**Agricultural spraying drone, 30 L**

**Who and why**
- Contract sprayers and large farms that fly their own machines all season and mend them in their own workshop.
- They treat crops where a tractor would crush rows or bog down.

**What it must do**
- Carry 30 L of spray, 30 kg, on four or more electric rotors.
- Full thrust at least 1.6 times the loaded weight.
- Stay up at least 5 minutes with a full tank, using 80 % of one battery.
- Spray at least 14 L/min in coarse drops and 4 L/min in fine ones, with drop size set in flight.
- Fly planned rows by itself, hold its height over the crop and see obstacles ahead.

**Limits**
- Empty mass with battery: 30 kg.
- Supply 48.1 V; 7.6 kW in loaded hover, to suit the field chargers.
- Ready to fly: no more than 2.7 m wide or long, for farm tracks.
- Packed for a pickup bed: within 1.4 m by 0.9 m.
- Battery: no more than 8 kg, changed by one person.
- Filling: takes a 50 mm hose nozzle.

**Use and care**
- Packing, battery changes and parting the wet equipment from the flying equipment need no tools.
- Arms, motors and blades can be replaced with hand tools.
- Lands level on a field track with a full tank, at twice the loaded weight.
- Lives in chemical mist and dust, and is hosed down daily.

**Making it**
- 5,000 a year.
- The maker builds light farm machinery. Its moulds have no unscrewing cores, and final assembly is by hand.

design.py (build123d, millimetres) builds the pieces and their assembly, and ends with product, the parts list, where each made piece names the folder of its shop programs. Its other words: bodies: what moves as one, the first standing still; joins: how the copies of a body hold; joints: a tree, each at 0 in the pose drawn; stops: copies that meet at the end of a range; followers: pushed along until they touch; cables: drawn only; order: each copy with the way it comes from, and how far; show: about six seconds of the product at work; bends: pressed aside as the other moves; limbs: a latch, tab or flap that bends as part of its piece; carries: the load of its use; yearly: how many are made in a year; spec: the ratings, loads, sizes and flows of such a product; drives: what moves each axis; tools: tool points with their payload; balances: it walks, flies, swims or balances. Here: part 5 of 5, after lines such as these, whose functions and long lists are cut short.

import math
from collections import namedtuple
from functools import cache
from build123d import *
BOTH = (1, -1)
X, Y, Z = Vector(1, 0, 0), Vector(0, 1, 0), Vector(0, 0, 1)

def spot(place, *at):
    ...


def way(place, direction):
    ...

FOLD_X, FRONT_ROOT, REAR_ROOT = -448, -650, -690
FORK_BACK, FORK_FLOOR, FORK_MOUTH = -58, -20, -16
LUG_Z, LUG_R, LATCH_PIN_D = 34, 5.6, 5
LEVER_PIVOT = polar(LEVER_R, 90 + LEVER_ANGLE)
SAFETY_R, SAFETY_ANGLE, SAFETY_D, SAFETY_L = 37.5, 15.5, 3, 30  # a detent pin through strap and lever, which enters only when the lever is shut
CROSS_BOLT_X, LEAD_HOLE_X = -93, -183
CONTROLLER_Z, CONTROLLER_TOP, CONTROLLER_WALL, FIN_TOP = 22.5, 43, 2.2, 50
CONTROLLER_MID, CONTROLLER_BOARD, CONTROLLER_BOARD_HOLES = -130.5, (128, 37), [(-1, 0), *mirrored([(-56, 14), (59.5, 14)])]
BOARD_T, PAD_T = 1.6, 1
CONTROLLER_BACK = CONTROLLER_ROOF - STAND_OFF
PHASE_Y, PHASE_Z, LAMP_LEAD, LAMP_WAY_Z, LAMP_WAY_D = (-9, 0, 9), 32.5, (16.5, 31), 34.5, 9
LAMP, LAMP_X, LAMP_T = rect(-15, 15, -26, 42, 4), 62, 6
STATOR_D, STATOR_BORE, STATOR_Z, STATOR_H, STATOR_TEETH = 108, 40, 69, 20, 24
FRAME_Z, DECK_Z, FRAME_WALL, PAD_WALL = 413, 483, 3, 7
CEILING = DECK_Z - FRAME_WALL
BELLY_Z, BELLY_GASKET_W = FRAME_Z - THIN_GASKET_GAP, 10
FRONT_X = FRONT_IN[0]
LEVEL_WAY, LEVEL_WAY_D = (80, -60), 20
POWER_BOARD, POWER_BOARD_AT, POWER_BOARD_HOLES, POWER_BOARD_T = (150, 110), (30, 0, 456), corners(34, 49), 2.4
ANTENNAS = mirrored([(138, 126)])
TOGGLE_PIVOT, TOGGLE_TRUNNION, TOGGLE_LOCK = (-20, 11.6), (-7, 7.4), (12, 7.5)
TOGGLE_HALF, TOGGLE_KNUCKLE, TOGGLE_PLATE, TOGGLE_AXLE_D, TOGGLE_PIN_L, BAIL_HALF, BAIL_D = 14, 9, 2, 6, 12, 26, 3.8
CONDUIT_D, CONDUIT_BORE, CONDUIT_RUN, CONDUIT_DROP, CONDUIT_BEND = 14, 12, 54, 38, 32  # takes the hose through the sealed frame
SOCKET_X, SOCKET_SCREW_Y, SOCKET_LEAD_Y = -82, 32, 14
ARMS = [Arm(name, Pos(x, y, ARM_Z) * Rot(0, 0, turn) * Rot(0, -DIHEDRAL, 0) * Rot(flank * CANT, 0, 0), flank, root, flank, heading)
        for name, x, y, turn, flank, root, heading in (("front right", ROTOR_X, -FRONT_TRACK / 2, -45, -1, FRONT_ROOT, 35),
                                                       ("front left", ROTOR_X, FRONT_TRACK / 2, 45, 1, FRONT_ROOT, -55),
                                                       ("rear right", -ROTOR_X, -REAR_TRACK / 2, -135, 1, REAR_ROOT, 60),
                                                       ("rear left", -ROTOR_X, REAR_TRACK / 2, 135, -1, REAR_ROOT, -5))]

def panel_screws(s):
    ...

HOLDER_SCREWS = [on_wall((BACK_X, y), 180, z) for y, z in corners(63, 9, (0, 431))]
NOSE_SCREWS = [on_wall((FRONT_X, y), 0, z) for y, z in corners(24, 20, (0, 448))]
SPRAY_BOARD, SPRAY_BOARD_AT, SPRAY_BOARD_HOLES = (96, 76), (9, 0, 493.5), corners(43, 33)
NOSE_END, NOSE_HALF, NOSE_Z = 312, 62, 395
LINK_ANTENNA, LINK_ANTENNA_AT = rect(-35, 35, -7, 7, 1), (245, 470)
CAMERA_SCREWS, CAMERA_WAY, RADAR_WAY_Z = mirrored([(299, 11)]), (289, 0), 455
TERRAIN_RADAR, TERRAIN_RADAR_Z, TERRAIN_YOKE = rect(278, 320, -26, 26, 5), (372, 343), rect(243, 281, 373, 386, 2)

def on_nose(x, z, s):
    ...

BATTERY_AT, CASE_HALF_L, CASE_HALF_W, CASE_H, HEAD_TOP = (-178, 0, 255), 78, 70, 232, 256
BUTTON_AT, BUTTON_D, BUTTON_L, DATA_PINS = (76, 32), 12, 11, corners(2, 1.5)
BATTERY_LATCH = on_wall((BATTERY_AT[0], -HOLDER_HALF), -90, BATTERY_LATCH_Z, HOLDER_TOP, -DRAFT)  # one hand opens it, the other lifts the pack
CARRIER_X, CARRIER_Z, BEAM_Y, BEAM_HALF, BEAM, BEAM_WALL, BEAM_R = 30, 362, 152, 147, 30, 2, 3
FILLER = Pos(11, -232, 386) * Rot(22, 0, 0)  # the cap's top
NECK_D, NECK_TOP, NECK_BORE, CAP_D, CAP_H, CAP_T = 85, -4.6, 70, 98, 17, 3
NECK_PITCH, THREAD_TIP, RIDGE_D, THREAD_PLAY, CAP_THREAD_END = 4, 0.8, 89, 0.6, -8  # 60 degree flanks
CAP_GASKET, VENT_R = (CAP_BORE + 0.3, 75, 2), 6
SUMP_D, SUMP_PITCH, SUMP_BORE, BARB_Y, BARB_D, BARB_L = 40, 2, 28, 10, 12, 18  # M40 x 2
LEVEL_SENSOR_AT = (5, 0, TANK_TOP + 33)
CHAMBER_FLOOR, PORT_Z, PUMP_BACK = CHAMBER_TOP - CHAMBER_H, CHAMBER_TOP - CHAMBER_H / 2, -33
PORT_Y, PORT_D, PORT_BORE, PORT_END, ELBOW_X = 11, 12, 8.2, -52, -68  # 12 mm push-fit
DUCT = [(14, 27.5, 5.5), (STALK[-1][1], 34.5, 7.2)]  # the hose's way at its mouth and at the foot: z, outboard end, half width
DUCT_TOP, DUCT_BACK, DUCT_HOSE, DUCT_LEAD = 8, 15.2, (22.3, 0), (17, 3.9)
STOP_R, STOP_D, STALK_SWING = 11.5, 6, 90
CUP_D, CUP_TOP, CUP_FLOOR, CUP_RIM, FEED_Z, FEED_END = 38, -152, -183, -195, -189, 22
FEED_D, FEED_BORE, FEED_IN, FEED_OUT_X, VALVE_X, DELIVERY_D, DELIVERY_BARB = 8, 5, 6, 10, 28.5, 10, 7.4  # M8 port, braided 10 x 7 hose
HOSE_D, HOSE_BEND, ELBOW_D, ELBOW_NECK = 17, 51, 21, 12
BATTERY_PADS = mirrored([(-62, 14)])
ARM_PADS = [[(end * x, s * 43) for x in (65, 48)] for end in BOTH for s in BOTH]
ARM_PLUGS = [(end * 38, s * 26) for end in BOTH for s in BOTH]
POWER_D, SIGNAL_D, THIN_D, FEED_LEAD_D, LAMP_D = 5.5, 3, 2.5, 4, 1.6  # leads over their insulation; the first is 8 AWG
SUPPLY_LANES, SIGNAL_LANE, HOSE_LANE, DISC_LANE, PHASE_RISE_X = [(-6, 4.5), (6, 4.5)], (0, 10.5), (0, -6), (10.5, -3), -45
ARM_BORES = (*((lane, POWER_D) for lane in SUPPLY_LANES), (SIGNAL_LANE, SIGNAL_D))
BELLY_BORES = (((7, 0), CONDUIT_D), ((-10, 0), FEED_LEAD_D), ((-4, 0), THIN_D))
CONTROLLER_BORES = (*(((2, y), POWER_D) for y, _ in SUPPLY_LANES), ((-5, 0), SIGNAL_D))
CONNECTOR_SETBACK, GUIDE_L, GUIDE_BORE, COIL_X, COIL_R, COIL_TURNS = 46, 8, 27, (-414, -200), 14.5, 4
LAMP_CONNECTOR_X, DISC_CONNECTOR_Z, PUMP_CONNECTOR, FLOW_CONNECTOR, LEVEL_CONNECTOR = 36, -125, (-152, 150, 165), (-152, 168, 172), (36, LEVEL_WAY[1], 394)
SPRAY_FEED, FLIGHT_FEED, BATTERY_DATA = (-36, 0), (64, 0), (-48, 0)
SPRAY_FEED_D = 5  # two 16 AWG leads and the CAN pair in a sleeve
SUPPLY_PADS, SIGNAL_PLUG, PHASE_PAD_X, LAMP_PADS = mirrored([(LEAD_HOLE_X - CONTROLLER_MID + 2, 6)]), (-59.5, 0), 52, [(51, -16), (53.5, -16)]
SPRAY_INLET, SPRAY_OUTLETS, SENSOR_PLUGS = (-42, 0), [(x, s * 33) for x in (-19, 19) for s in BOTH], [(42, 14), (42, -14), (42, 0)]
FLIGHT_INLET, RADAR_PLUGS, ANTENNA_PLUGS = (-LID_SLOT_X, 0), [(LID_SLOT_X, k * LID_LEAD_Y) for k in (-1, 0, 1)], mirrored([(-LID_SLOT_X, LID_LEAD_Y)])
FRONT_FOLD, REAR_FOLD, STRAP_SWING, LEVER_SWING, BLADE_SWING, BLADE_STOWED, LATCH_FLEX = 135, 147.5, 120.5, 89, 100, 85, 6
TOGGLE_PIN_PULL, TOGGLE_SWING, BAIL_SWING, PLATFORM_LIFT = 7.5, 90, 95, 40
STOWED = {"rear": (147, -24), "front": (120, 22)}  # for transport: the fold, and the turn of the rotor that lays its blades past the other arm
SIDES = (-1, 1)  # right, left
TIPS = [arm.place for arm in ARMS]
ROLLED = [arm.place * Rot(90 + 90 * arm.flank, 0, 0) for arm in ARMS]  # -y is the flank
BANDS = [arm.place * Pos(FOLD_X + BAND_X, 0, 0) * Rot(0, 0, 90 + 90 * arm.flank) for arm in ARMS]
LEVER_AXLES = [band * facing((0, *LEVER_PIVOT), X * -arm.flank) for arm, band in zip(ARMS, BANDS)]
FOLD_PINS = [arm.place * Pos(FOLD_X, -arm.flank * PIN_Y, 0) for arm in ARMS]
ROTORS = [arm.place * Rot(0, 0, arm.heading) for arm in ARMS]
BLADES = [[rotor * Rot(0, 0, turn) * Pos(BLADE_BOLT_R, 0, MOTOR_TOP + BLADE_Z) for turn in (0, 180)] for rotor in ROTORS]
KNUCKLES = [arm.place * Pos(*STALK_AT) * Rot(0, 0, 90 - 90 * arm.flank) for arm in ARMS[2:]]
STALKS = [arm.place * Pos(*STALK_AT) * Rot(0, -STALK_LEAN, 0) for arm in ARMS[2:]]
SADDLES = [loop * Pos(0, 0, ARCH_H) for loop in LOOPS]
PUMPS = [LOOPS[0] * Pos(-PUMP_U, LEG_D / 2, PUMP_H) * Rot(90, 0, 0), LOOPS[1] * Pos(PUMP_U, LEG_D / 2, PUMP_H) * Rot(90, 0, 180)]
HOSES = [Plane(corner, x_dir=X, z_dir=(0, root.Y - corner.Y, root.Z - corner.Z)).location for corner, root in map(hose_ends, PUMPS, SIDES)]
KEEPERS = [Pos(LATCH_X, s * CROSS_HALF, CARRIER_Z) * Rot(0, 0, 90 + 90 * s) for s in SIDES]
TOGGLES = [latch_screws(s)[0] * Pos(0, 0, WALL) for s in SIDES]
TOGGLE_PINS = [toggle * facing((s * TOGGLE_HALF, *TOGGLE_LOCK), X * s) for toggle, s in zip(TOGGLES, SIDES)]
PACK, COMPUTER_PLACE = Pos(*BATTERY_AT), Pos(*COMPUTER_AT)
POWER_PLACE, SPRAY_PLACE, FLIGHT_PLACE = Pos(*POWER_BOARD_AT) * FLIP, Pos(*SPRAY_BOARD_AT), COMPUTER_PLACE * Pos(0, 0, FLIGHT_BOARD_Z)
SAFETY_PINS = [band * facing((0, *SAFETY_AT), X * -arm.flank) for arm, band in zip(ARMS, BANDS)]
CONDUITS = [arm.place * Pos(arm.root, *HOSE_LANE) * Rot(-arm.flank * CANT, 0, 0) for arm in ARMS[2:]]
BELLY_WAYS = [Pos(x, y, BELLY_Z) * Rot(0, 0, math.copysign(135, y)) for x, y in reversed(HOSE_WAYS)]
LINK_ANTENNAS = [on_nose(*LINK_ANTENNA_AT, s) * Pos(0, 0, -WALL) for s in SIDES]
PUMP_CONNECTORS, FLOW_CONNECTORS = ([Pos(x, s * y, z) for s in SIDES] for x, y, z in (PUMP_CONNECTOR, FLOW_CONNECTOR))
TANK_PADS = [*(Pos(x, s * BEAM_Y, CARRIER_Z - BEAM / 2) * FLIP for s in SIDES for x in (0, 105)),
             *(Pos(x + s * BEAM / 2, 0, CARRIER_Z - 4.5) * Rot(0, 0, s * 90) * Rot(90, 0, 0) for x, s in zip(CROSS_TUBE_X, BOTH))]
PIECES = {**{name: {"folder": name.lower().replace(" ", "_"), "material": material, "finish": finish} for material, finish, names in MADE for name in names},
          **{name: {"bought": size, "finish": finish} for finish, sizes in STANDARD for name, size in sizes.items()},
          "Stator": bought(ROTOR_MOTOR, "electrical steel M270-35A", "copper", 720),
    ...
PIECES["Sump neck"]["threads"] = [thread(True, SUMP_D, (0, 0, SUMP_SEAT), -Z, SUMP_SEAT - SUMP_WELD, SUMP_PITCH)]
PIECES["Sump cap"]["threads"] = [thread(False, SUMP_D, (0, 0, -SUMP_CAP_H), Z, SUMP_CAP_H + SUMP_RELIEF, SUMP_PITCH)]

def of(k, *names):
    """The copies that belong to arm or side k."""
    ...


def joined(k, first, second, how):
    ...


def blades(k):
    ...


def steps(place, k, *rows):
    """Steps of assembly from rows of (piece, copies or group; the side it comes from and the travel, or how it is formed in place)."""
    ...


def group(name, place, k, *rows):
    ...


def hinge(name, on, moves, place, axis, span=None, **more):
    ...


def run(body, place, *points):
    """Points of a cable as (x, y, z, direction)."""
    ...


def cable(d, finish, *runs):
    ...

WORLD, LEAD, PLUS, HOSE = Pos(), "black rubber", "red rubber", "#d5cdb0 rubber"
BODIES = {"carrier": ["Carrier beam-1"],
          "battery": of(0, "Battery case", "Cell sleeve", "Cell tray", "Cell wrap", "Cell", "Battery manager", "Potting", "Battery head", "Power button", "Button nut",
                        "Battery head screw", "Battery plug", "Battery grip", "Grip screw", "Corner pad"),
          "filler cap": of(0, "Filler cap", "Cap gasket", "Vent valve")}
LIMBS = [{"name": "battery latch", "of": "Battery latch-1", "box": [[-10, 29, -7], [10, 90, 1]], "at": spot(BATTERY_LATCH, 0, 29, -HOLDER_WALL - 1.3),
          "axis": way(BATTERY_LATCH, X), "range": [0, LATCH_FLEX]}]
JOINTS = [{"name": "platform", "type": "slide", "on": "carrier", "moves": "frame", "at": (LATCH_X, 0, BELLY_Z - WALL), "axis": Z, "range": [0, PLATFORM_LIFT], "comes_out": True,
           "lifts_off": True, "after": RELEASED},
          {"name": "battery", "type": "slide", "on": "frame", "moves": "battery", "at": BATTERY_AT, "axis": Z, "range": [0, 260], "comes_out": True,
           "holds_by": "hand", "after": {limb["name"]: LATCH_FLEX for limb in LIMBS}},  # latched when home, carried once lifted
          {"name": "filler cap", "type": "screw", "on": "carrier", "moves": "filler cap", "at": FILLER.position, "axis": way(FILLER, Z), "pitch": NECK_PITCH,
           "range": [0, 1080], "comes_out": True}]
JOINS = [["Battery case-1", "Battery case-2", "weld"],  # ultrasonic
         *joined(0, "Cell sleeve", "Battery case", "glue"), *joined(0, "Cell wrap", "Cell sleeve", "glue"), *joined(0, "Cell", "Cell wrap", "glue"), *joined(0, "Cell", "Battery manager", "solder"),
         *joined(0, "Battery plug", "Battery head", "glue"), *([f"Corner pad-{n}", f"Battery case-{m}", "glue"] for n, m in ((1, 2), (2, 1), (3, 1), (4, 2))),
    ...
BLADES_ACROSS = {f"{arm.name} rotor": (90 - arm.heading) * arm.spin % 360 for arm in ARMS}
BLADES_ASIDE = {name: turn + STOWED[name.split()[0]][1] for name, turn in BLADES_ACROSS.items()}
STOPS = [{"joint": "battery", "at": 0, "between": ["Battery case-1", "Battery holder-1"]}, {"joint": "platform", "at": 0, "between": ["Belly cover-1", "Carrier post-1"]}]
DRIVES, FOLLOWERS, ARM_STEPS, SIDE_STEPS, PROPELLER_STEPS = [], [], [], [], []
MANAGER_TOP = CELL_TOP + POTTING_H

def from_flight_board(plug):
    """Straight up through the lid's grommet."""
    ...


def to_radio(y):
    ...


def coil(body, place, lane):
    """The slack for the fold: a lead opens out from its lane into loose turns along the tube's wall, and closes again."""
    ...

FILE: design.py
CABLES = [*(cable(8, finish, run("frame", WORLD, (SOCKET_X, s * SOCKET_LEAD_Y, DECK_Z, -Z), (SOCKET_X, s * SOCKET_LEAD_Y, 453, -Z), (-57, s * SOCKET_LEAD_Y, 428, X)),
                  run("frame", POWER_PLACE, (BATTERY_PADS[0][0], -s * SOCKET_LEAD_Y, POWER_BOARD_T, -Z))) for s, finish in zip(SIDES, (PLUS, LEAD))),
          cable(SIGNAL_D, LEAD, run("frame", WORLD, (SOCKET_X, 0, CEILING - 2, -Z), (SOCKET_X, 0, 446, -Z), (-61, 0, 425, X)), run("frame", POWER_PLACE, (*BATTERY_DATA, POWER_BOARD_T, -Z))),
          *(cable(d, finish, run("battery", PACK, (58, y, MANAGER_TOP, Z), (58, y, 230, Z), (68, y, 240, X), (SOCKET_X - BATTERY_AT[0] - 5.5, y, 246, X)))
            for d, y, finish in ((2, 6, PLUS), (2, 18, LEAD), (SIGNAL_D, 12, LEAD))),  # two flat copper straps and the data lead
          cable(2, LEAD, run("battery", PACK, (62, 21, MANAGER_TOP, Z), (62, 21, 230, Z), (69, 26.5, 238, (1, 0.8, 0)), (*BUTTON_AT, HEAD_TOP - BUTTON_L, Z))),
          cable(FEED_LEAD_D, LEAD, from_flight_board(FLIGHT_INLET), run("frame", WORLD, (200, 0, 450, -X), (FRONT_X - 8, 0, 450, -X)),
                run("frame", POWER_PLACE, (FLIGHT_FEED[0] + 20, 0, 22, -X), (*FLIGHT_FEED, POWER_BOARD_T, -Z))),
          cable(SPRAY_FEED_D, PLUS, run("frame", POWER_PLACE, (*SPRAY_FEED, POWER_BOARD_T, Z), (SPRAY_FEED[0] - 25, -5.5, 20, -X)),
                run("frame", WORLD, (-44, 5.5, 439, (-1, 0, 0.5)), (-58, 0, 460, Z), (-58, 0, 508, Z), (-45.5, 0, 520, X)), run("frame", SPRAY_PLACE, (*SPRAY_INLET, 16, -Z), (*SPRAY_INLET, BOARD_T, -Z))),
          *(cable(THIN_D, LEAD, from_flight_board(plug),
                  run("frame", WORLD, (196, s * 6, 450, -X), (FRONT_X - 8, s * 6, 450, -X), (x, s * 50, 452, Y * s), (x, y - s * 16, 454, Y * s), (x, y, DECK_Z - 10, Z)))
            for s, (x, y), plug in zip(BOTH, ANTENNAS, ANTENNA_PLUGS)),
          cable(FEED_LEAD_D, LEAD, from_flight_board(RADAR_PLUGS[1]), run("frame", WORLD, (282, 0, RADAR_WAY_Z, X), (NOSE_END + 1, 0, RADAR_WAY_Z, X))),
          cable(THIN_D, LEAD, from_flight_board(RADAR_PLUGS[0]), run("frame", WORLD, (274, -9, 448, (1, 0.4, 0)), (287, -2.5, 432, -Z), (287, -2.5, TERRAIN_RADAR_Z[0], -Z))),
          cable(THIN_D, LEAD, from_flight_board(RADAR_PLUGS[2]), run("frame", WORLD, (236, 10, 480, (-1, -0.1, 0.5))), to_radio(4)),
          cable(THIN_D, LEAD, run("frame", WORLD, (294, 2.5, 381, (-1, 0, 0.7)), (287, 2.5, NOSE_Z, Z), (287, 7, 445, Z), (255, -2, 482, (-1, -0.1, 0.3))), to_radio(-4)),
          *(cable(2, LEAD, run("frame", place, (s * LINK_ANTENNA[1][0], 0, -1.8, X * s)), run("frame", WORLD, (198, s * 36, 481, (0, -s, 0.5))), to_radio(s * 12))
            for s, place in zip(SIDES, LINK_ANTENNAS))]


def from_spray_board(plug, lane):
    """Over the board and down through the deck."""
    x, y = SPRAY_BOARD_AT[0] + plug[0], plug[1]
    back = Vector(lane[0] - x, lane[1] - y, 0)
    return run("frame", WORLD, (x, y, SPRAY_BOARD_AT[2] + BOARD_T, Z), (x, y, 508, Z), (*(Vector(x, y, 522) + back.normalized() * 14), back),
               (*(Vector(*lane, 522) - back.normalized() * 14), back), (*lane, 508, -Z), (*lane, 462, -Z))


CABLES.append(cable(1.5, "copper", run("filler cap", FILLER, (-VENT_R - 4, 0, 1.2, -X)),  # the cap's tether
                    run("carrier", FILLER, (-45, 0, 2, -X), (-62, 0, -22, -Z), (-NECK_D / 2, 0, -42, X))))
CABLES.append(cable(THIN_D, PLUS, from_spray_board(SENSOR_PLUGS[2], (-48, 0)),
                    run("frame", WORLD, (-48, -14, 448, -Y), (-20, -25, 428, X), (40, -30, 426, (1, -0.3, 0)), (*LEVEL_WAY, BELLY_Z + 2, -Z), (*LEVEL_WAY, BELLY_Z - 6, -Z)),
                    run("carrier", WORLD, (LEVEL_CONNECTOR[0] + 30, *LEVEL_CONNECTOR[1:], -X), (*LEVEL_CONNECTOR, -X), (LEVEL_SENSOR_AT[0], -15, 380, Y))))

for k, (arm, tip, band, pin, rotor) in enumerate(zip(ARMS, TIPS, BANDS, FOLD_PINS, ROTORS)):
    outer, strap, lever, spinner, fold = (f"{arm.name} {part}" for part in ("arm", "strap", "lever", "rotor", "fold"))
    safety, guides, root_grommet = f"{arm.name} safety pin", of(k, "Lead guide"), of(k % 2, "Arm grommet" if k < 2 else "Rear arm grommet")
    inner_tube, swing = f"{'Front' if k < 2 else 'Rear'} inner tube-{k % 2 + 1}", FRONT_FOLD if k < 2 else REAR_FOLD
    BODIES[outer] = of(k, "Outer tube", "Hinge tongue", "Tongue peg screw", "Fold bush", "Motor seat left", "Motor seat right", "Clamp screw", "Clamp nut", "Cross bolt",
                       "Cross nut", "Controller housing", "Phase grommet", "Thermal pad", "Controller board", "Controller board screw", "Controller lid", "Controller screw", "Bumper", "Lamp",
                       "Bumper screw", "Motor base", "Motor washer", "Motor screw", "Stator", "Bearing outer ring", "Bearing spacer", "Circlip",
                       "Supply grommet", "Lamp connector", "Phase connector", "Lamp grommet") + guides[1:]
    BODIES[safety] = of(k, "Safety pin")
    BODIES[strap] = of(k, "Lock strap", "Strap screw", "Lever screw", "Lever nut", "Lever wave washer")
    BODIES[lever] = of(k, "Latch lever")
    BODIES[spinner] = of(k, "Motor bell", "Motor shaft", "Magnet ring", "Bearing inner ring", "Inner spacer", "Shaft washer", "Shaft nut", "Propeller hub", "Hub screw",
                         "Blade sleeve", "Blade washer", "Hub cap", "Blade bolt", "Blade nut")
    stowed = {f"{arm.name} blade 1": BLADE_STOWED, f"{arm.name} blade 2": -BLADE_STOWED, **({f"{arm.name.split()[1]} stalk": STALK_SWING} if k > 1 else {})}
    JOINTS += [hinge(fold, "frame", outer, pin, Z * arm.flank, [0, swing], after={safety: SAFETY_L, lever: LEVER_SWING, strap: STRAP_SWING, **BLADES_ACROSS, **stowed},
                     holds_by=of(k, "Strap screw", "Hinge tongue")),
               hinge(strap, "frame", strap, band * Pos(0, 0, -LUG_Z), X, [0, STRAP_SWING], after={safety: SAFETY_L, lever: LEVER_SWING}, holds_by=of(k, "Latch lever", "Catch pin")),
               hinge(lever, strap, lever, band * Pos(0, *LEVER_PIVOT), X, [0, LEVER_SWING], after={safety: SAFETY_L}, holds_by=of(k, "Latch lever", "Lever wave washer")[:2]),
               {"name": safety, "type": "slide", "on": strap, "moves": safety, "at": SAFETY_PINS[k].position, "axis": way(SAFETY_PINS[k], Z), "range": [0, SAFETY_L], "comes_out": True},
               hinge(spinner, outer, spinner, tip * Pos(0, 0, STATOR_Z), Z * arm.spin)]
    STOPS += [{"joint": fold, "at": 0, "between": of(k, "Hinge tongue", "Hinge fork")}, {"joint": strap, "at": STRAP_SWING, "between": of(k, "Lock strap", "Hinge fork")},
              {"joint": lever, "at": 0, "between": of(k, "Latch lever", "Catch pin")}, {"joint": lever, "at": LEVER_SWING, "between": of(k, "Latch lever", "Lock strap")}]
    DRIVES.append({"joint": spinner, "by": of(k, "Stator", "Magnet ring"), "rated": 8, "peak": 16, "speed": 17400, "brake": False})
    washers, outer_rings, inner_rings = of(k, "Blade washer"), of(k, "Bearing outer ring"), of(k, "Bearing inner ring")
    for j, (blade, place) in enumerate(zip(blades(k), BLADES[k])):
        name = f"{arm.name} blade {j + 1}"
        BODIES[name] = [blade]
        JOINTS.append(hinge(name, spinner, name, place, Z, [-BLADE_SWING, BLADE_SWING], holds_by=[washers[2 * j], blade]))
    JOINS += [*([inner_tube, copy, "glue"] for copy in of(k, "Arm socket", "Hinge fork")), *joined(k, "Outer tube", "Hinge tongue", "glue"),
              *joined(k, "Fold bush", "Hinge tongue", "press"), *joined(k, "Strap pin", "Hinge fork", "press"), *joined(k, "Catch pin", "Hinge fork", "press"),
              *joined(k, "Phase grommet", "Controller housing", "press"), *joined(k, "Lamp grommet", "Motor base", "snap"), [*root_grommet, "Centre frame-1", "snap"],
              *([copy, "Centre frame-1", "press"] for copy in of(k, "Socket dowel")), *joined(k, "Supply grommet", "Controller lid", "press"),
              *([guide, tube, "press"] for guide, tube in zip(guides, [inner_tube, *of(k, "Outer tube")])),
              *joined(k, "Thermal pad", "Controller housing", "glue"),
              *joined(k, "Controller lid", "Controller housing", "glue"), *joined(k, "Stator", "Motor base", "glue"), *joined(k, "Magnet ring", "Motor bell", "glue"),
              *joined(k, "Motor shaft", "Motor bell", "press"), *joined(k, "Bearing outer ring", "Motor base", "press"),  # M7, drawn at the nominal size
              *joined(k, "Bearing inner ring", "Motor shaft", "press")]  # k5, drawn at the nominal size

    bell = group(f"{arm.name} bell", tip, k, ("Motor bell",), ("Motor shaft", Z, 70), ("Magnet ring", -Z, 60))
    motor = group(f"{arm.name} motor", tip, k, ("Motor base",), ([outer_rings[0], inner_rings[0]], Z, 45), (of(k, "Bearing spacer", "Inner spacer"), Z, 35), ([outer_rings[1], inner_rings[1]], Z, 25),
                  ("Circlip", Z, 15), ("Stator", Z, 35), ("Phase connector", -Z, 40), (bell, Z, 60), ("Shaft washer", -Z, 45), ("Shaft nut", -Z, 45),
                  *(([copy], X * s, 15) for copy, s in zip(of(k, "Lamp grommet"), SIDES)))
    controller = group(f"{arm.name} controller", tip, k, ("Controller housing",), ("Thermal pad", -Z, 30), ("Controller board", -Z, 30), ("Controller board screw", -Z, 30),
                       ("Phase grommet", X, 15), (group(f"{arm.name} lid", tip, k, ("Controller lid",), ("Supply grommet", Z, 15)), -Z, 15))
    sideways = [(of(k, name)[j:j + 2], Y * s, 30) for name in ("Motor washer", "Motor screw", "Controller screw") for j, s in zip((0, 2), SIDES)]
    boom = group(f"{arm.name} outer arm", tip, k, ("Outer tube",), (guides[1:], -X, 15), ("Hinge tongue", -X, 70), ("Tongue peg screw", Y * arm.flank, 30), (of(k, "Fold bush")[:1], Z, 15),
                 (of(k, "Fold bush")[1:], -Z, 15), ("Motor seat left", Y, 50), (motor, -Y, 110), ("Motor seat right", -Y, 80), (controller, Z, 100), ("Cross bolt", Y, 70),
                 ("Cross nut", -Y, 25), ("Clamp screw", Y, 45), ("Clamp nut", -Y, 35), *sideways, ("Lamp connector", X, 30),
                 ("Bumper", X, 40), ("Lamp", X, 25), ("Bumper screw", X, 45))
    hook = group(f"{arm.name} hook", LEVER_AXLES[k], k, ("Latch lever",), *(([copy], Z * s, 15) for copy, s in zip(of(k, "Lever wave washer"), BOTH)))  # grease holds the washers
    ARM_STEPS += [*steps(ROLLED[k], k, (root_grommet, X, 20), ("Socket dowel", X, 15), ("Arm socket", X, 60), ("Socket screw", X, 70), ([inner_tube], X, 60),
                         (guides[:1], X, 15), ("Socket peg screw", Y, 15), ("Hinge fork", X, 50), ("Fork peg screw", -Y, 30), ("Catch pin", X, 40), (boom, -Y, 70)),
                  *steps(tip, k, ("Fold pin", Z, 80), ("Fold nut", -Z, 20), ("Supply connector", -Z, 70)),
                  *steps(band, k, ("Lock strap", -Y, 60), ("Strap screw", -Y, 20), ("Strap pin", X * -arm.flank, 40), (hook, Z.rotate(Axis.X, 12), 40)),
                  *steps(LEVER_AXLES[k], k, ("Lever screw", Z, 40), ("Lever nut", -Z, 15), ("Safety pin", Z, 40))]
    PROPELLER_STEPS += steps(rotor, k, (group(f"{arm.name} hub", rotor, k, ("Propeller hub",), ("Blade nut", -Z, 20)), Z, 30), ("Hub screw", Z, 45), ("Blade sleeve", Z, 25), (washers[::2], Z, 25),
                             (blades(k), Z, 50), (washers[1::2], Z, 25), ("Hub cap", Z, 30), ("Blade bolt", Z, 45))

    # Two supply leads above the tube's axis, and the signal lead between them; the grommets at frame and controller take their pull
    for (lane, d), finish, pad_at, ((x, y), _), end in zip(ARM_BORES, (PLUS, LEAD, LEAD), (*ARM_PADS[k], ARM_PLUGS[k]), CONTROLLER_BORES, (*SUPPLY_PADS, SIGNAL_PLUG)):
        start, entry = spot(POWER_PLACE, *pad_at, POWER_BOARD_T), spot(tip, arm.root - CONNECTOR_SETBACK, *lane)
        heading = Vector(entry.X - start.X, entry.Y - start.Y).normalized()
        CABLES.append(cable(d, finish, run("frame", WORLD, (*start, -Z), (*(start + heading * 21 - Z * 21), heading)),
                            run("frame", tip, (arm.root - CONNECTOR_SETBACK, *lane, X), (FOLD_X + FORK_MOUTH, *lane, X)), run(outer, tip, (FOLD_X, *lane, X)), coil(outer, tip, lane),
                            run(outer, tip, (LEAD_HOLE_X + x, y, CONTROLLER_Z, Z), (CONTROLLER_MID + end[0], y, CONTROLLER_BACK - BOARD_T, Z))))
    CABLES += [cable(POWER_D, LEAD, run(outer, tip, (CONTROLLER_MID + PHASE_PAD_X, y, PHASE_Z + 0.5, X), (PHASE_RISE_X - 17, y, PHASE_Z, X),
                                        (PHASE_RISE_X, y, PHASE_Z + 17, Z), (PHASE_RISE_X, y, STATOR_Z - 3, Z))) for y in PHASE_Y]
    CABLES.append(cable(LAMP_D, LEAD, run(outer, tip, (CONTROLLER_MID + LAMP_PADS[0][0], -LAMP_PADS[0][1], CONTROLLER_BACK - BOARD_T, -Z), (-73, *LAMP_LEAD, X), (-59, *LAMP_LEAD, X),
                                          (-47, 8, 31.5, (0.3, -1, 0.1)), (-39, 0, LAMP_WAY_Z, X), (LAMP_X, 0, LAMP_WAY_Z, X))))

for k, (s, side, pump, hose, stalk_place, knuckle) in enumerate(zip(SIDES, ("right", "left"), PUMPS, HOSES, STALKS, KNUCKLES)):
    stalk, disc, impeller, outer, arm = f"{side} stalk", f"{side} disc", f"{side} pump", f"rear {side} arm", ARMS[2 + k]
    clips, saddle_screws, legs = of(k, "Hose clip"), of(k, "Saddle screw"), [f"Front leg {side}-1", f"Landing leg {'BA'[k]}-1"]
    BODIES[stalk] = of(k, "Stalk", "Atomizer cup", "Cup screw", "Disc motor", "Disc motor screw", "Drip valve", "Disc connector")
    BODIES[disc] = of(k, "Disc rotor", "Atomizer disc", "Disc screw")
    BODIES[impeller] = of(k, "Pump rotor", "Impeller", "Impeller insert")
    BODIES[outer] += of(k, "Stalk bracket", "Stalk bracket screw", "Stop peg", "Stalk bolt", "Knuckle cap", "Stalk washer", "Stalk spring washer", "Stalk nut")
    JOINTS += [hinge(stalk, outer, stalk, stalk_place, Y, [0, STALK_SWING], holds_by=of(k, "Stalk bracket", "Stalk")),
               hinge(disc, stalk, disc, stalk_place * Pos(0, 0, CUP_FLOOR), -Z), hinge(impeller, "carrier", impeller, pump * Pos(0, 0, PUMP_BACK), Z * -s)]
    STOPS += [{"joint": stalk, "at": at, "between": of(k, "Stalk", "Stop peg")} for at in (0, STALK_SWING)]
    toggle, bail, lock = f"{side} toggle", f"{side} bail", f"{side} toggle pin"
    BODIES.update({toggle: of(k, "Toggle lever"), bail: of(k, "Toggle bail"), lock: of(k, "Toggle pin")})
    JOINTS += [hinge(toggle, "frame", toggle, TOGGLES[k] * Pos(0, *TOGGLE_PIVOT), X, [0, TOGGLE_SWING], after={lock: TOGGLE_PIN_PULL}, holds_by=of(k, "Toggle pin", "Toggle latch")),
               hinge(bail, toggle, bail, TOGGLES[k] * Pos(0, *TOGGLE_TRUNNION), -X, [0, BAIL_SWING]),
               {"name": lock, "type": "slide", "on": toggle, "moves": lock, "at": TOGGLE_PINS[k].position, "axis": way(TOGGLE_PINS[k], Z), "range": [0, TOGGLE_PIN_PULL], "comes_out": True}]
    FOLLOWERS.append({"joint": bail, "between": of(k, "Toggle bail", "Latch keeper"), "pushed": True})  # the keeper swings it as the lever opens; a finger then flips it clear
    STOPS += [{"joint": toggle, "at": at, "between": of(k, "Toggle lever", "Toggle latch")} for at in (0, TOGGLE_SWING)]
    # At its rated torque a disc throws 2.4 L/min at 16000 rpm, or the pump's whole 8 L/min at 4800
    DRIVES += [{"joint": disc, "by": of(k, "Disc motor", "Disc rotor"), "rated": 0.06, "peak": 0.2, "speed": 96000, "brake": False},
               {"joint": impeller, "by": of(k, "Pump motor", "Pump rotor"), "rated": 0.26, "peak": 0.5, "speed": 21600, "brake": False}]
    JOINS += [*([half, leg, "clamp"] for half in of(k, "Tank saddle", "Saddle back") for leg in legs), *joined(k, "Knuckle cap", "Stalk bracket", "press"),
              *joined(k, "Stop peg", "Stalk bracket", "glue"), *joined(k, "Hose conduit", "Rear arm grommet", "press"), *joined(k, "Shaft seal", "Pump housing", "press"),
              *joined(k, "Inlet elbow", "Pump housing", "snap"), *joined(k, "Flow sensor", "Pump housing", "snap"), *joined(k, "Suction hose", "Inlet elbow", "press"),
              [*of(k, "Suction hose"), "Sump outlet-1", "press"], *joined(k, "Hose clip", "Suction hose", "crimp"), *joined(k, "Impeller", "Impeller insert", "overmould")]

    head = group(f"{side} atomizer head", stalk_place, k, ("Atomizer cup",), (of(k, "Disc motor", "Disc rotor"), Z, 70), ("Disc motor screw", -Z, 30), ("Atomizer disc", -Z, 20),
                 ("Disc screw", -Z, 20), ("Drip valve", X, 25), ("Disc connector", Z, 20))
    atomizer = group(f"{side} atomizer", stalk_place, k, ("Stalk",), (head, -Z, 50), (of(k, "Cup screw")[:1], -Y, 20), (of(k, "Cup screw")[1:], Y, 20))
    ARM_STEPS.append({"put": of(k, "Hose conduit"), "in_place": "threaded"})
    ARM_STEPS += steps(knuckle, k, ("Stalk bracket", Y, 40), ("Stalk bracket screw", Y, 30), ("Stop peg", -Y, 60), (atomizer, -Y, 60), ("Stalk bolt", Y, 70),
                       ("Stalk washer", -Y, 30), ("Stalk spring washer", -Y, 30), ("Stalk nut", -Y, 30), ("Knuckle cap", Y, 20))
    moulding = group(f"{side} impeller", pump, k, ("Impeller insert",), ("Impeller", Z, 25))
    unit = group(f"{side} pump unit", pump, k, ("Pump housing",), ("Shaft seal", -Z, 15), (of(k, "Pump motor", "Pump rotor"), -Z, 45), (moulding, Z, 35), ("Pump gasket", Z, 15),
                 ("Wear plate", Z, 15), ("Flow sensor", -X, 30), ([f"Pump cover {side}-1"], Z, 45), ("Pump screw", Z, 50))
    SIDE_STEPS += [*steps(WORLD, k, (legs[:1], X, 260), (legs[1:], -X, 240), ("Leg bolt", Y * s, 50), ("Leg nut", Y * -s, 15)),
                   {"put": of(k, "Saddle back"), "turn": {"at": SADDLES[k].position, "axis": way(SADDLES[k], X), "angle": -90}, "from": way(SADDLES[k], -Z), "travel": 150},
                   *steps(SADDLES[k], k, ("Tank saddle", -Y, 110), (saddle_screws[:2], -Y, 110), (saddle_screws[2:], Y, 15)),
                   unit, {"put": ["@" + unit["group"]], "path": [way(pump, -Z) * 6, way(pump, -X) * 240]},
                   *steps(pump, k, ("Pump sleeve", Z, 40), ("Pump bolt", Z, 50)),
                   *steps(hose, k, (group(f"{side} suction line", hose, k, ("Suction hose",), (clips[:1], -Z, 20), (clips[1:], X, 20), ("Inlet elbow", -Z, 25)), -X, 120))]

    CABLES += [cable(DELIVERY_D, HOSE, run("carrier", pump, (ELBOW_X, -s * (PORT_Y + 24 + BARB_L), PORT_Z, Y * -s)),
                     run("frame", WORLD, (-190, s * 126, 196, (-0.2, -s, 0.2)), (-196, s * 78, 204, (0, -s, 0.2)), (-164, s * 46, 218, (1, 0, 0.25)), (-132, s * 76, 230, (0.15, s, 0.25)),
                         (-119, s * 108, 264, (0.35, s * 0.1, 1)), (-93, s * 116, 345, (0.15, s * 0.1, 1))),
                     run("frame", CONDUITS[k], (-CONDUIT_RUN, 0, -CONDUIT_DROP, Z), (-CONDUIT_RUN, 0, -CONDUIT_BEND, Z), (CONDUIT_BEND - CONDUIT_RUN, 0, 0, X)),
                     run("frame", arm.place, (FOLD_X + FORK_MOUTH, *HOSE_LANE, X)),
                     run(outer, arm.place, (FOLD_X, *HOSE_LANE, X), (COIL_X[0], *HOSE_LANE, X), (COIL_X[0] + 36, 0, 0, X), (COIL_X[1] - 36, 0, 0, X), (COIL_X[1], *HOSE_LANE, X),
                         (CROSS_BOLT_X - 30, 0, -9, X), (CROSS_BOLT_X + 10, 0, -9, X), (-22, 0, 6, X), (8, 0, -24, -Z)),
                     run(stalk, stalk_place, (*DUCT_HOSE, DUCT_TOP, -Z), (*DUCT_HOSE, -20, -Z), (VALVE_X, 0, FEED_Z + 16 + BARB_L, -Z))),
               cable(SIGNAL_D, LEAD, from_spray_board(SPRAY_OUTLETS[1 - k], (-53, s * 7)), run("frame", WORLD, (-58, s * 40, 446, (-0.15, s, 0)), (-66, s * 84, 446, (-0.35, s, -0.1))),
                     run("frame", arm.place, (arm.root - 30, *DISC_LANE, X), (FOLD_X + FORK_MOUTH, *DISC_LANE, X)), run(outer, arm.place, (FOLD_X, *DISC_LANE, X)),
                     coil(outer, arm.place, DISC_LANE), run(outer, arm.place, (CROSS_BOLT_X - 30, 8, -6, X), (-16, 8, -6, X), (3, 5.5, -24, -Z)),
                     run(stalk, stalk_place, (*DUCT_LEAD, DUCT[0][0], -Z), (*DUCT_LEAD, -24, -Z), (0, 0, -70, -Z), (0, 0, CUP_FLOOR + 40, -Z)))]
    for (bore, d), plug, lane, y, connector, end in (
            (BELLY_BORES[1], SPRAY_OUTLETS[3 - k], (-48, s * 6), 97, PUMP_CONNECTORS[k], (-8, -s * 19.5, PUMP_BACK - 35, (0.4, s, 0))),
            (BELLY_BORES[2], SENSOR_PLUGS[1 - k], (-52.5, s * 2), 103, FLOW_CONNECTORS[k], (ELBOW_X + 24, -s * (PORT_Y + ELBOW_D / 2), PORT_Z, Y * s))):
        CABLES.append(cable(d, LEAD, from_spray_board(plug, lane), run("frame", WORLD, (lane[0] - 12, s * 50, 434, (-0.3, s, -0.1))),
                            run("frame", BELLY_WAYS[k], (bore[0] - 12, s * 7, 17, (1, -s * 0.6, 0)), (*bore, 2, -Z), (*bore, -8, -Z)),
                            run("frame", WORLD, (-80, s * (y + 24), 345, (-0.5, s * 0.3, -1)), (-121, s * (y + 40), 272, (-0.7, s * 0.3, -1))),
                            run("carrier", connector, (0, 0, 48, -Z), (0, 0, 0, -Z)), run("carrier", pump, end)))

COMPUTER_GROUP = group("flight computer", WORLD, 0, ("Computer case",), ("Damper", -Z, 20), ("Flight board", Z, 30), ("Flight board screw", Z, 30), ("Computer gasket", Z, 15),
                       ("Computer lid", Z, 15), ("Computer grommet", Z, 15), ("Computer screw", Z, 20))
PLATFORM = group("platform", WORLD, 0, ("Centre frame",), ("Handle", Z, 20), ("Handle screw", -Z, 100), ("Antenna", Z, 20), ("Antenna nut", -Z, 80), ("Spray box", Z, 90), ("Way grommet", Z, 40),
                 ("Spray board", Z, 80), ("Spray board screw", Z, 80), ("Battery socket", Z, 70),
                 ("Battery socket screw", Z, 70), ("Power board", -Z, 60), ("Power board screw", -Z, 60), ("Battery holder", -X, 90),
                 ("Holder screw", way(HOLDER_SCREWS[0], Z), 30), ("Nose housing", X, 30), ("Nose screw", way(NOSE_SCREWS[0], Z), 25), ("Nose grommet", X, 20),
                 ("Camera", -Z, 20), ("Camera screw", Z, 100), (COMPUTER_GROUP, Z, 100), ("Damper screw", -Z, 20), ("Radio", Z, 30), ("Radio screw", Z, 30))
PLATFORM["steps"] += steps(BATTERY_LATCH, 0, ("Battery latch", Y, 60), ("Battery latch nut", -Z, 15), ("Battery latch screw", Z, 20))
for k, s in enumerate(SIDES):
    PLATFORM["steps"] += [*steps(on_nose(0, 0, s), k, (["Radar bracket left-1" if s > 0 else "Radar bracket-1"], Z, 30), ("Radar bracket screw", Z, 25)),
                          *({"put": put, "path": [way(on_nose(0, 0, s), -Z) * 8, Z * 100]} for put in (of(k, "Radar bracket nut"), [f"Link antenna-{k + 1}"])),
                          *steps(WORLD, 0, *([("Front radar", X, 50), ("Terrain radar", Y, 40)] if s < 0 else []), ([f"Side panel {'left' if s > 0 else 'right'}-1"], Y * s, 90)),
                          *steps(on_nose(0, 0, s), k, ("Radar screw", Z, 25)),
                          *({"put": [copy], "from": way(place, Z), "travel": 20} for copy, place in zip(of(k, "Panel screw"), panel_screws(s)))]
# Spray box and frame are shut last, when the leads of the arms and the tails for the carrier are plugged in
PLATFORM["steps"] += [*ARM_STEPS, *steps(WORLD, 0, ("Spray box gasket", Z, 60), ("Spray box lid", Z, 60), ("Spray box screw", -Z, 110), ("Nose cover", Z, 70), ("Cover screw", Z, 60),
                                         ("Cover front screw", Z, 50), ("Belly gasket", -Z, 70), ("Belly cover", -Z, 70), ("Belly grommet", -Z, 20), ("Level grommet", -Z, 20),
                                         ("Belly screw", -Z, 30))]
TANK_GROUP = group("tank", WORLD, 0, ("Tank",), ("Sump neck", -X, 60), ("Sensor grommet", Z, 20), ("Level sensor", Z, 310),
                   (group("sump", WORLD, 0, ("Sump cap",), ("Sump outlet", X, 45), ("Sump strainer", X, 25)), -X, 70))
BATTERY_GROUP = group("battery pack", WORLD, 0, ("Cell sleeve",), ("Cell tray", -Z, 20), ("Cell wrap", Z, 210), *(([cell], Z, 210) for cell in of(0, "Cell")), ("Battery manager", Z, 20),
                      ("Potting", "poured"), (["Battery case-1"], Y, 80), (["Battery case-2"], -Y, 80), (["Corner pad-2", "Corner pad-3"], Y, 15), (["Corner pad-1", "Corner pad-4"], -Y, 15),
                      (group("battery top", WORLD, 0, ("Battery head",), ("Battery plug", -Z, 35), ("Power button", Z, 20), ("Button nut", -Z, 35)), Z, 20),
                      ("Battery head screw", Z, 45), ("Battery grip", Z, 15), ("Grip screw", Z, 25))
ORDER = [*steps(WORLD, 0, ("Carrier beam",), ("Cross tube", Y, 20), (["Carrier beam-2"], Y, 20), ("Carrier post", Z, 20), ("Post screw", Z, 55)),
         *(step for k, keeper in enumerate(KEEPERS) for step in steps(keeper, k, ("Keeper sleeve", -Y, 40), ("Latch keeper", Z, 40), ("Keeper bolt", -Y, 50), ("Keeper nut", Y, 20))),
         *({"put": [strip], "from": way(place, Z), "travel": 15} for strip, place in zip(of(0, "Tank pad"), TANK_PADS)),
         *steps(WORLD, 0, (TANK_GROUP, -Z, 80)), *SIDE_STEPS, *steps(WORLD, 0, (["Sensor connector-3"], Z, 30), (PLATFORM, Z, 90)),
         *({"put": of(k, "Toggle latch", "Toggle lever", "Toggle bail"), "path": [[0, 25 * s, -4.5], [0, 0, 180]]} for k, s in enumerate(SIDES)),
         *(step for k, s in enumerate(SIDES) for step in steps(TOGGLES[k], k, ("Toggle screw", Z, 40), ("Toggle pin", X * s, TOGGLE_PIN_L))),
         *steps(WORLD, 0, ([f"{name} connector-{n}" for name in ("Pump", "Sensor") for n in (1, 2)], -X, 24)),
         *steps(FILLER, 0, ("Filler strainer", Z, 70)), group("cap", FILLER, 0, ("Filler cap",), ("Cap gasket", -Z, 25), ("Vent valve", Z, 15)),
         {"put": ["@cap"], "from": way(FILLER, Z), "travel": 20, "lead": NECK_PITCH, "at": FILLER.position},
         *steps(WORLD, 0, (BATTERY_GROUP, Z, 320)), *PROPELLER_STEPS]


def put_in(order):
    """All copies that these steps put."""
    return [copy for step in order for copy in (put_in(step["steps"]) if "group" in step else step["put"]) if not copy.startswith("@")]


MOVING = {copy for body in BODIES.values() for copy in body}
BODIES["frame"] = [*(copy for copy in put_in([PLATFORM]) if copy not in MOVING), *(copy for k in (0, 1) for copy in of(k, "Toggle latch", "Toggle screw"))]


def every(*words, to):
    """The same position for each joint that has all these words in its name."""
    return {joint["name"]: to for joint in JOINTS if all(word in joint["name"] for word in words)}


TOGGLE_JOINTS = ("right toggle", "left toggle")
SHOW = [*({"move": move, "seconds": seconds} for move, seconds in (
    (every("safety", to=SAFETY_L) | every("toggle pin", to=TOGGLE_PIN_PULL), 0.2),
    (dict.fromkeys(TOGGLE_JOINTS, TOGGLE_SWING) | every("lever", to=LEVER_SWING) | every("stalk", to=STALK_SWING) | BLADES_ASIDE, 0.4),
    (every("strap", to=STRAP_SWING) | every("blade 1", to=BLADE_STOWED) | every("blade 2", to=-BLADE_STOWED), 0.4),
    *((every(end, "fold", to=fold), 0.5) for end, (fold, _) in STOWED.items()), *((every(end, "fold", to=0), 0.5) for end in reversed(STOWED)),
    (every("strap", to=0) | every("blade", to=0), 0.4), (every("lever", to=0) | every("stalk", to=0) | dict.fromkeys(TOGGLE_JOINTS, 0) | every("bail", to=0), 0.4),
    (every("pin", to=0), 0.2), (every("rotor", to=540), 0.8))),
        {"move": every("rotor", to=2160) | every("disc", to=2880) | every("pump", to=1440), "seconds": 2.6, "steady": True}]

product = {"name": "30 L folding crop-spraying quadcopter", "yearly": 5000, "pieces": PIECES, "bodies": BODIES, "joins": JOINS, "joints": JOINTS, "stops": STOPS,
           "limbs": LIMBS, "followers": FOLLOWERS, "drives": DRIVES, "balances": True, "cables": CABLES, "order": ORDER,
           "bends": [of(k, "Impeller", "Pump housing") for k in (0, 1)],  # the cam lays the rubber vanes over
           "tools": [{"on": "Tank-1", "at": [CARRIER_X, 0, 220], "payload_kg": 30}],
           "carries": [{"on": ["Tank-1"], "newtons": 295}],
           "show": SHOW,
           "spec": {"grams": 30000, "volts": 48.1, "watts": 7600,
                    "loads": [{"on": "Motor base-3", "newtons": 285, "way": Z}, {"in": "Pump housing-1", "bar": 2.5}],
                    "flows": [{"of": "water", "bar": 0.05, "in": spot(FILLER, 0, 0, -20), "out": spot(PUMPS[0], -25, -PORT_Y, PORT_Z)},
                              {"of": "water", "bar": 1.5, "in": spot(PUMPS[0], -25, PORT_Y, PORT_Z), "out": spot(PUMPS[0], ELBOW_X, PORT_Y + 38, PORT_Z)},
                              {"of": "water", "bar": 1.2, "in": spot(STALKS[0], VALVE_X, 0, FEED_Z + 30), "out": spot(STALKS[0], 9, 0, FEED_Z - 2.5)}]}}
